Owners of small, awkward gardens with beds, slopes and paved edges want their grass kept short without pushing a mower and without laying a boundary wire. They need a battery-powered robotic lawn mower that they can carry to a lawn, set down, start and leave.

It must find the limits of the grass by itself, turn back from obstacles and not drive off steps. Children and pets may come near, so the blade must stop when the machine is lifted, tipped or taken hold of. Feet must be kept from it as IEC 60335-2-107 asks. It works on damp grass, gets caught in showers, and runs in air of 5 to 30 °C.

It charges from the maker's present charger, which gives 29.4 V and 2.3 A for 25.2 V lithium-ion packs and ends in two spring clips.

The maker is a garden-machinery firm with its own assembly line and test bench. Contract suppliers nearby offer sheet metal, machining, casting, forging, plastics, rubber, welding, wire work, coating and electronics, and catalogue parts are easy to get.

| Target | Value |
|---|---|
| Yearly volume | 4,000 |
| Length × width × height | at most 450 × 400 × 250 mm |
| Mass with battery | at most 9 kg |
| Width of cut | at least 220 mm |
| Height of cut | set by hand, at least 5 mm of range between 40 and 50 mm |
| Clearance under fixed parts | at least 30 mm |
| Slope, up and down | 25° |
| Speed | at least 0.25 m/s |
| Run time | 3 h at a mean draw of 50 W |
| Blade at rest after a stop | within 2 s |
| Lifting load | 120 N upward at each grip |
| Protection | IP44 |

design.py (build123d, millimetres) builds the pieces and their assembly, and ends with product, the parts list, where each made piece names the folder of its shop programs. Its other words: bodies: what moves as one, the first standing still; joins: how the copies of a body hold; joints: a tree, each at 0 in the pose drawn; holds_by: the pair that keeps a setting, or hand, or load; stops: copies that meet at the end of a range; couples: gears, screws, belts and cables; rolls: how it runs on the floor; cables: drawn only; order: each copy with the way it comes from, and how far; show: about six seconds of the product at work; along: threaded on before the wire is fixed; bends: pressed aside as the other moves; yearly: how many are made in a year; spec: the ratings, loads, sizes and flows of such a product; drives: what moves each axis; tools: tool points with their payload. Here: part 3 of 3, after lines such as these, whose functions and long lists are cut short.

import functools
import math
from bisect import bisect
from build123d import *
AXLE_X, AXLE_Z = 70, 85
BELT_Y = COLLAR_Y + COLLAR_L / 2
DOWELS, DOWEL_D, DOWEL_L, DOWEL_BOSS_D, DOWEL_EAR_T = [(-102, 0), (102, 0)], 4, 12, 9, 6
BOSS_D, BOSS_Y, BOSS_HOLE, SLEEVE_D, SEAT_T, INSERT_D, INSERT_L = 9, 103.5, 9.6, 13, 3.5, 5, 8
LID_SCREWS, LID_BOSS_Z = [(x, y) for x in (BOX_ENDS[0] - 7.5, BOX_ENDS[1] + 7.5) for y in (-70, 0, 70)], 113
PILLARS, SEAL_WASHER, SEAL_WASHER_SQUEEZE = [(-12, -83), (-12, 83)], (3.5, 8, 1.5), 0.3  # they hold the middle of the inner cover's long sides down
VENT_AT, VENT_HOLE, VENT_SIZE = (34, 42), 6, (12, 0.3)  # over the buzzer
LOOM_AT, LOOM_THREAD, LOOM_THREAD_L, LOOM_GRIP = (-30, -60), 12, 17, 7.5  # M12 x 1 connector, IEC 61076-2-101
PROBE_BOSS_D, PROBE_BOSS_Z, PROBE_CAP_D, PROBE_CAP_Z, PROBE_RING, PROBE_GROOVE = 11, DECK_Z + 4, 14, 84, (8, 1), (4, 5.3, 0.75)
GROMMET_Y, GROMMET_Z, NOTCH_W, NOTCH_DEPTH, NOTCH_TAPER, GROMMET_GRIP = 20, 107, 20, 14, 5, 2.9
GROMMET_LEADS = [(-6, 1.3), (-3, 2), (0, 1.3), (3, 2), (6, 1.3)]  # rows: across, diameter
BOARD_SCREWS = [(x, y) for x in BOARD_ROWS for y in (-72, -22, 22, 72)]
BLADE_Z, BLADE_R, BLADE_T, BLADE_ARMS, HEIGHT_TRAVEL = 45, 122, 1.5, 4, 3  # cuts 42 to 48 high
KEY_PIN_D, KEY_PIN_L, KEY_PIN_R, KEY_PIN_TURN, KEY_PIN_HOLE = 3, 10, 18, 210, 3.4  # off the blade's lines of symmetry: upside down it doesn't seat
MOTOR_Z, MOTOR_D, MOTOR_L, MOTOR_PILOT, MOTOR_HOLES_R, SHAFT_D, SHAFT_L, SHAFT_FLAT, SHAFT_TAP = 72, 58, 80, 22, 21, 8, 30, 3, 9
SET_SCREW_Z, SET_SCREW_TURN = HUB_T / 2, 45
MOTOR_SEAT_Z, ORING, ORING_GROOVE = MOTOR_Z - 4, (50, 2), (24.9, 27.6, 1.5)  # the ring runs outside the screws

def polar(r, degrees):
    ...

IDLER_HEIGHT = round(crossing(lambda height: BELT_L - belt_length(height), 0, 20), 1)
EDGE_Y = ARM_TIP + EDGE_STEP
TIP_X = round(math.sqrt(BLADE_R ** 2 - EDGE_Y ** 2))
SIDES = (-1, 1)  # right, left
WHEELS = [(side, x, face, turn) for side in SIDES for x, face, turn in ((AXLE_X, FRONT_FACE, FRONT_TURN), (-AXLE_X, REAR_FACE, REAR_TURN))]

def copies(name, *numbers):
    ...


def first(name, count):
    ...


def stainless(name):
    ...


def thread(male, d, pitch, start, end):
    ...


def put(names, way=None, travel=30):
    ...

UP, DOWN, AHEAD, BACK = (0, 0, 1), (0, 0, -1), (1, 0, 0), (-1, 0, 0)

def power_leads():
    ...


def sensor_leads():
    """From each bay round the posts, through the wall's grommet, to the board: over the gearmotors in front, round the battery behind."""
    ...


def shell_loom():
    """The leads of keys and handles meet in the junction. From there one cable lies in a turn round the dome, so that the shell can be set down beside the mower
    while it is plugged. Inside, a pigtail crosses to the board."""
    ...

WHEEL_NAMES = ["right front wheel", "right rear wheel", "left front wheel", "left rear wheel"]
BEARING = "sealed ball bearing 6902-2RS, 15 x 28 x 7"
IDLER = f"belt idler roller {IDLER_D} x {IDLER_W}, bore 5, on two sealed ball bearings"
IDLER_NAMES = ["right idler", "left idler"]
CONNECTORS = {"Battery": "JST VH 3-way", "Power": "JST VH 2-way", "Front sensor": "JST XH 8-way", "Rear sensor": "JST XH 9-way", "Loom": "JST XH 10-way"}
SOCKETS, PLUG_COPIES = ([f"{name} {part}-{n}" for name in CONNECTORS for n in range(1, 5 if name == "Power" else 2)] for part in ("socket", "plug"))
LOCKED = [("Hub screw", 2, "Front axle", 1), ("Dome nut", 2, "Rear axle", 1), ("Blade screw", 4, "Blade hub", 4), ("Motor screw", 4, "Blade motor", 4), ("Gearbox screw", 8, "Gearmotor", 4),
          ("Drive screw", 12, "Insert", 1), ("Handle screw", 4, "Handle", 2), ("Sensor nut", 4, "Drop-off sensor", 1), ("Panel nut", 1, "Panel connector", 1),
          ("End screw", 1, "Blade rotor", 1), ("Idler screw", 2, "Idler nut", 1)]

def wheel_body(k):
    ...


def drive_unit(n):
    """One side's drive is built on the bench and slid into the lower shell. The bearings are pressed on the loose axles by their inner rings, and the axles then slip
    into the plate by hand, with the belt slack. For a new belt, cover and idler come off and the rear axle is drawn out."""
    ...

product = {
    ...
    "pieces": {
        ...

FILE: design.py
        "Idler sleeve": {"bought": IDLER, "finish": "steel", "grams": 4},
        "Idler roller": {"bought": IDLER, "finish": "aluminium", "grams": 7},
        "Bearing outer ring": {"bought": BEARING, "finish": "steel", "grams": 11},
        "Bearing inner ring": {"bought": BEARING, "finish": "steel", "grams": 5},
        "Lip seal": {"bought": "radial shaft seal 15 x 24 x 5", "material": "rubber NBR", "finish": "black rubber", "grams": 3},
        "Motor O-ring": {"bought": f"ORING {ORING[0]}x{ORING[1]}", "material": "rubber NBR"},
        "Probe O-ring": {"bought": f"ORING {PROBE_RING[0]}x{PROBE_RING[1]}", "material": "rubber EPDM"},
        "Sealing washer": {"bought": "sealing washer {} x {} x {}".format(*SEAL_WASHER), "material": "rubber EPDM", "finish": "black rubber", "grams": 0.1},
        **{f"{name} grommet": {"bought": f"slit U-grommet for {len(GROMMET_LEADS)} leads, notch {NOTCH_W} x {NOTCH_DEPTH}", "material": "rubber EPDM", "finish": "black rubber", "grams": 2} for name in ("Front", "Rear")},
        "Vent membrane": {"bought": f"self-adhesive acoustic vent membrane, {VENT_SIZE[0]} across, IP67", "material": "PET", "finish": "white plastic", "grams": 0.1},  # a PTFE film on a PET ring
        "Panel connector": {"bought": "M12 panel connector, 12 pins, rear mounting, with sealing ring and pigtail, IP67", "finish": "nickel", "grams": 16,
                            "threads": [thread(True, LOOM_THREAD, 1, (0, 0, LOOM_THREAD_L), (0, 0, 0))]},
        "Angled plug": {"bought": "M12 angled cable connector, 12 poles, for cable of 6 to 8, with locking ring, IP67", "finish": "black plastic", "grams": 18, "threads": [thread(False, LOOM_THREAD, 1, (0, 0, 0), (0, 0, LOOM_GRIP))]},
        "Ring terminal": {"bought": "angled ring terminal M4, tinned", "material": "copper", "finish": "tin", "grams": 1},
        **{f"{name} {part}": {"bought": f"{kind} {word}", "material": "PA6", "finish": "white plastic", "grams": 1}
           for name, kind in CONNECTORS.items() for part, word in (("socket", "header"), ("plug", "plug housing with contacts"))},
        "Hub screw": stainless("ISO7380 M8x12"),
        "Hub washer": {"bought": "ISO7089 M8", "material": "stainless steel 304", "finish": "black"},
        "Dome nut": stainless("DIN1587 M8"),
        "Large washer": {**stainless("washer ISO 7093 8.4 x 24 x 2"), "grams": 6},
        "Insert": {"bought": f"INSERT M4x{INSERT_L}"},
        "Drive screw": stainless("ISO4762 M4x12"),
        "Gearbox screw": stainless("ISO4762 M4x16"),
        "Contact screw": stainless("ISO4762 M4x20"),
        "Motor screw": stainless("ISO4762 M4x10"),
        "Handle screw": stainless("ISO7045 M4x10"),
        "Blade screw": stainless("ISO7380 M5x10"),
        "Idler screw": stainless("ISO7380 M5x20"),
        "End screw": stainless("ISO7380 M4x8"),
        "End washer": {**stainless("washer ISO 7093 4.3 x 12 x 1"), "grams": 0.8},
        "Dowel": stainless(f"ISO2338 {DOWEL_D}x{DOWEL_L}"),
        "Blade pin": stainless(f"ISO2338 {KEY_PIN_D}x{KEY_PIN_L}"),
        "Set screw": stainless("ISO4026 M5x16"),  # with a nylon locking patch
        "Shell screw": stainless("TAPPING 4.2x16"),
        **{f"{name} screw": stainless("TAPPING 3.5x13") for name in ("Cover", "Pillar", "Junction")},
        "Board screw": stainless("TAPPING 2.9x13"),
        "Contact nut": stainless("ISO10511 M4"),
        "Wave washer": stainless("DIN137 M4"),
        "Probe nut": stainless("ISO7040 M5"),
        "Idler nut": stainless("ISO4032 M5"),
        "Sensor nut": stainless("ISO4035 M8x1"),
        "Panel nut": stainless("ISO4035 M12x1"),
        **{f"{name} washer": stainless("ISO7089 M4") for name in ("Drive", "Contact", "Handle")},
        **{f"{name} washer": stainless("ISO7089 M5") for name in ("Idler", "Probe")},
    },
    "bodies": {
        "frame": ["Lower shell-1"],
        **{name: wheel_body(k) for k, name in enumerate(WHEEL_NAMES)},
        **{name: [f"Idler roller-{n}"] for n, name in enumerate(IDLER_NAMES, 1)},
        "spindle": ["Blade rotor-1", "End washer-1", "End screw-1"],
        "cutter": ["Blade hub-1", "Set screw-1", "Blade pin-1", "Blade-1", *first("Blade screw", 4)],
    },
    "joins": [
        *[[f"Dowel-{n}", f"Side plate-{(n + 1) // 2}", "press"] for n in range(1, 5)],
        ["Blade pin-1", "Blade hub-1", "press"],
        *[[f"Wheel-{n}", f"Wheel bush-{n}", "overmould"] for n in range(1, 5)],
        *[[f"Probe cap-{n}", f"Probe electrode-{n}", "press"] for n in range(1, 7)],
        *[[f"Bearing inner ring-{n}", f"{'Rear' if (n - 1) // 2 % 2 else 'Front'} axle-{(n + 3) // 4}", "press"] for n in range(1, 9)],
        *[[f"Lip seal-{n}", f"Belt cover-{(n + 1) // 2}", "press"] for n in range(1, 5)],
        *[[f"Pulley-{n}", f"{'Front' if n % 2 else 'Rear'} axle-{(n + 1) // 2}", "glue"] for n in range(1, 5)],  # retaining compound
        *[[insert, "Lower shell-1", "press"] for insert in first("Insert", 12)],
        *[[f"Probe sleeve-{n}", f"Probe electrode-{n}", "overmould"] for n in range(1, 7)],
        *[[socket, "Control board-1", "solder"] for socket in SOCKETS],
        *[[plug, socket, "press"] for plug, socket in zip(PLUG_COPIES, SOCKETS)],  # the grip of the contacts and a locking ramp
        ["Front bumper-1", "Shell-1", "snap"],
        ["Rear bumper-1", "Shell-1", "snap"],
        # thread locker, of the kind that a key undoes; at the wheels the axles' flats carry the torque
        *[[f"{screw}-{n}", f"{piece}-{math.ceil(n / each)}", "glue"] for screw, count, piece, each in LOCKED for n in range(1, count + 1)],
        # self-adhesive
        *[[f"{name} key-1", "Shell-1", "glue"] for name in ("Start", "Power")],
        *[[f"{name}-1", "Inner cover-1", "glue"] for name in ("Battery pad", "Cover gasket", "Vent membrane")],
        *[[f"Side gasket-{n}", f"Side plate-{(n + 1) // 2}", "glue"] for n in range(1, 5)],
    ],
    "joints": [
        *[{"name": name, "type": "hinge", "on": "frame", "moves": name, "at": [x, side * BELT_Y, AXLE_Z], "axis": [0, 1, 0]} for name, (side, x, *_) in zip(WHEEL_NAMES, WHEELS)],
        *[{"name": name, "type": "hinge", "on": "frame", "moves": name, "at": [0, side * BELT_Y, AXLE_Z + IDLER_HEIGHT], "axis": [0, 1, 0]} for name, side in zip(IDLER_NAMES, SIDES)],
        {"name": "blade", "type": "hinge", "on": "frame", "moves": "spindle", "at": [0, 0, MOTOR_Z], "axis": [0, 0, 1]},
        {"name": "cutting height", "type": "slide", "on": "spindle", "moves": "cutter", "at": [0, 0, BLADE_Z + BLADE_T + SET_SCREW_Z], "axis": [0, 0, 1], "range": [-HEIGHT_TRAVEL, HEIGHT_TRAVEL],
         "holds_by": ["Set screw-1", "Blade rotor-1"]},
    ],
    "stops": [{"joint": "cutting height", "at": at, "between": ["Set screw-1", "Blade rotor-1"]} for at in (-HEIGHT_TRAVEL, HEIGHT_TRAVEL)],
    "couples": [
        *[{"follows": WHEEL_NAMES[2 * n - 1], "drive": WHEEL_NAMES[2 * n - 2], "between": copies("Pulley", 2 * n, 2 * n - 1), "belt": f"Belt-{n}"} for n in (1, 2)],
        *[{"follows": IDLER_NAMES[n - 1], "drive": WHEEL_NAMES[2 * n - 2], "between": [f"Idler roller-{n}", f"Pulley-{2 * n - 1}"], "belt": f"Belt-{n}", "crossed": True} for n in (1, 2)],
    ],
    "drives": [
        *[{"joint": WHEEL_NAMES[2 * n - 2], "by": [f"Gearmotor-{n}", f"Gearmotor shaft-{n}"], "rated": 2.5, "peak": 6, "speed": 210, "brake": False} for n in (1, 2)],
        {"joint": "blade", "by": ["Blade motor-1", "Blade rotor-1"], "rated": 0.2, "peak": 0.3, "speed": 24000, "brake": False},
    ],
    "tools": [{"on": "Blade-1", "at": [TIP_X, EDGE_Y, BLADE_Z], "payload_kg": 0}],
    "rolls": {"along": [1, 0, 0], "wheels": [[name, f"Wheel-{k + 1}"] for k, name in enumerate(WHEEL_NAMES)]},
    "bends": [[f"Charge contact-{n}", f"Rear axle-{n}"] for n in (1, 2)],
    # Rails
    #   Battery, 25.2 V (29.4 full), 2 A mean, 10 A while all three motors are at their limits: pack with protection and thermistor - battery plug - 10 A fuse.
    #   Motor rail, 25.2 V, 10 A peak: from the fuse through the 16 A stop relay; 470 ohm fill its capacitors before the relay closes.
    #     A diode across the relay returns to the pack what the gearmotors generate when the mower is pushed.
    #   Blade rail, 6 A: from the motor rail through a second 16 A relay. Its back contact brakes the blade (0.00067 kg m2 with hub and armature)
    #     through 0.47 ohm: 13 A at first, halved in 0.33 s, at rest in 1.8 s. The controller reads both relays' outputs for a welded contact.
    #   5 V, 0.5 A: step-down module, for controller, logic, sensors, lamps and buzzer; 3.3 V, 1 mA, from it for the accelerometer. The on/off key
    #     or the charger turns on a transistor ahead of it, which the controller then keeps on; switched off, the board draws nothing.
    #     The charger also feeds the module through a diode of its own, so a pack that its protection has shut off can still be charged.
    #   Charge, 29.4 V, 2.3 A: rear dome nuts (right plus, left minus) - axles - charge contacts - charge plug - MOSFET - diode - fuse.
    #     The MOSFET is on only while the pack is between 0 and 45 C. Mowing pauses above 55 C.
    # Stop circuit, without the controller
    #   A latch drops both relays on either key, a break in the start/stop key's line, a touch of either handle, a tilt over 35 degrees, or a charger
    #     on the hubs. They stay out until the start/stop key is pressed again.
    #   The blade's relay also drops while any drop-off sensor sees no ground: at an edge, or when either end is lifted by 45 mm.
    # Loads and inputs
    #   Right and left gearmotor, 0.9 A rated, limited to 2.1 A: a DRV8870 with a shunt each, two 0.75 mm2 leads to the drive plugs. No brakes or encoders.
    #     A jolt at the accelerometer, or a step in a wheel's current, is an obstacle: the mower backs off and turns. Starts and stops are ramped
    #     over 0.5 s, 0.6 m/s2; on 27 degrees the front wheels lift at 1.3.
    #   Blade motor, 4.3 A rated, limited to 6 A: low-side MOSFET with shunt and freewheel diode, two 1.25 mm2 leads to the blade plug.
    #   Six grass probes: one oscillator behind a multiplexer; one lead each, from its cap through a wall grommet to the front or rear plug.
    #   Four drop-off sensors: blade interlock and controller inputs; three-core cables with M8 sockets, by the same way.
    #   Both keys and both handles: leads to the junction, a 10-core cable to the M12 connector in the inner cover, and its pigtail to the loom plug. There is no fan.
    "cables": [*power_leads(), *sensor_leads(), *shell_loom()],
    "order": [
        put("Lower shell-1"),
        *drive_unit(1),
        *drive_unit(2),
        put(first("Probe O-ring", 6), DOWN),
        *[step for n in range(1, 7) for step in ({"group": f"probe {n}", "steps": [put(f"Probe electrode-{n}"), put(f"Probe sleeve-{n}", DOWN)]}, put(f"@probe {n}", DOWN, 50))],
        put(first("Probe washer", 6), UP, 60),
        put(first("Probe nut", 6), UP, 60),
        put(first("Drop-off sensor", 4), DOWN, 45),
        put(first("Sensor nut", 4), UP, 60),
        put(first("Probe cap", 6), UP, 60),
        put(first("Sensor connector", 4), UP, 60),
        put(["Rear grommet-1", "Front grommet-1"], UP),
        put("Motor O-ring-1", UP, 60),
        put(["Blade motor-1", "Blade rotor-1"], UP, 80),
        put(first("Motor screw", 4), DOWN),
        {"group": "board", "steps": [put("Control board-1"), put(SOCKETS, UP, 10)]},
        put("@board", UP, 90),
        put(first("Board screw", len(BOARD_SCREWS)), UP, 50),
        put("Battery-1", UP, 60),
        put(PLUG_COPIES, UP, 40),
        {"group": "inner cover", "steps": [put("Inner cover-1"), put("Cover gasket-1", DOWN, 10), put("Battery pad-1", DOWN, 20), put("Vent membrane-1", UP, 10),
                                           put("Panel connector-1", DOWN), put("Panel nut-1", UP, 20)]},
        put("@inner cover", UP, 60),
        put(first("Sealing washer", len(PILLARS)), UP),
        put(first("Cover screw", len(LID_SCREWS)) + first("Pillar screw", len(PILLARS)), UP),
        put("Angled plug-1", UP, 40),  # it hangs on the shell's loom, and is plugged while the shell lies beside the mower
        {"group": "shell", "steps": [
            put("Shell-1"), put("Front bumper-1", AHEAD, 45), put("Rear bumper-1", BACK, 45), put(["Start key-1", "Power key-1"], UP), put(first("Handle", 2), UP, 15),
            put([*copies("Ring terminal", 3, 4), *first("Handle washer", 2)], DOWN, 20), put(first("Handle screw", 4), DOWN), put("Loom junction-1", DOWN), put("Junction screw-1", DOWN)]},
        put("@shell", UP, 130),
        put(first("Shell screw", 4), DOWN, 80),
        *[{"group": f"wheel {n}", "steps": [put(f"Wheel bush-{n}"), put(f"Wheel-{n}", (0, side, 0))]} for n, (side, *_) in enumerate(WHEELS, 1)],
        *[step for n, side in enumerate(SIDES, 1) for step in (
            put(f"@wheel {2 * n - 1}", (0, side, 0), 60), put(f"Hub washer-{n}", (0, side, 0)), put(f"Hub screw-{n}", (0, side, 0)),
            put(f"@wheel {2 * n}", (0, side, 0), 40), put(f"Large washer-{n}", (0, side, 0)), put(f"Dome nut-{n}", (0, side, 0)))],
        {"group": "blade hub", "steps": [put("Blade hub-1"), put("Blade pin-1", DOWN, 15)]},
        put("@blade hub", DOWN),
        put("End washer-1", DOWN, 15),
        put("End screw-1", DOWN, 15),
        put("Set screw-1", (*polar(1, SET_SCREW_TURN), 0), 25),
        put("Blade-1", DOWN, 20),
        put(first("Blade screw", 4), DOWN, 20),
    ],
    "show": [
        {"move": {"cutting height": -HEIGHT_TRAVEL}, "seconds": 0.6},
        {"move": {"blade": 720}, "seconds": 0.8},
        {"move": {"roll": 450, "blade": 4320}, "seconds": 2, "steady": True},
        {"move": {"roll": 300, "blade": 5760}, "seconds": 0.8, "steady": True},
        {"move": {"roll": 700, "blade": 9000}, "seconds": 1.8, "steady": True},
    ],
    "spec": {"grams": 7900, "volts": 25.2, "watts": 50, "run_hours": 3, "ip": 44,
             "loads": [*[{"on": handle, "newtons": 120, "way": list(UP)} for handle in first("Handle", 2)], *[{"joint": name, "newton_metres": 6} for name in WHEEL_NAMES[::2]]]},
}
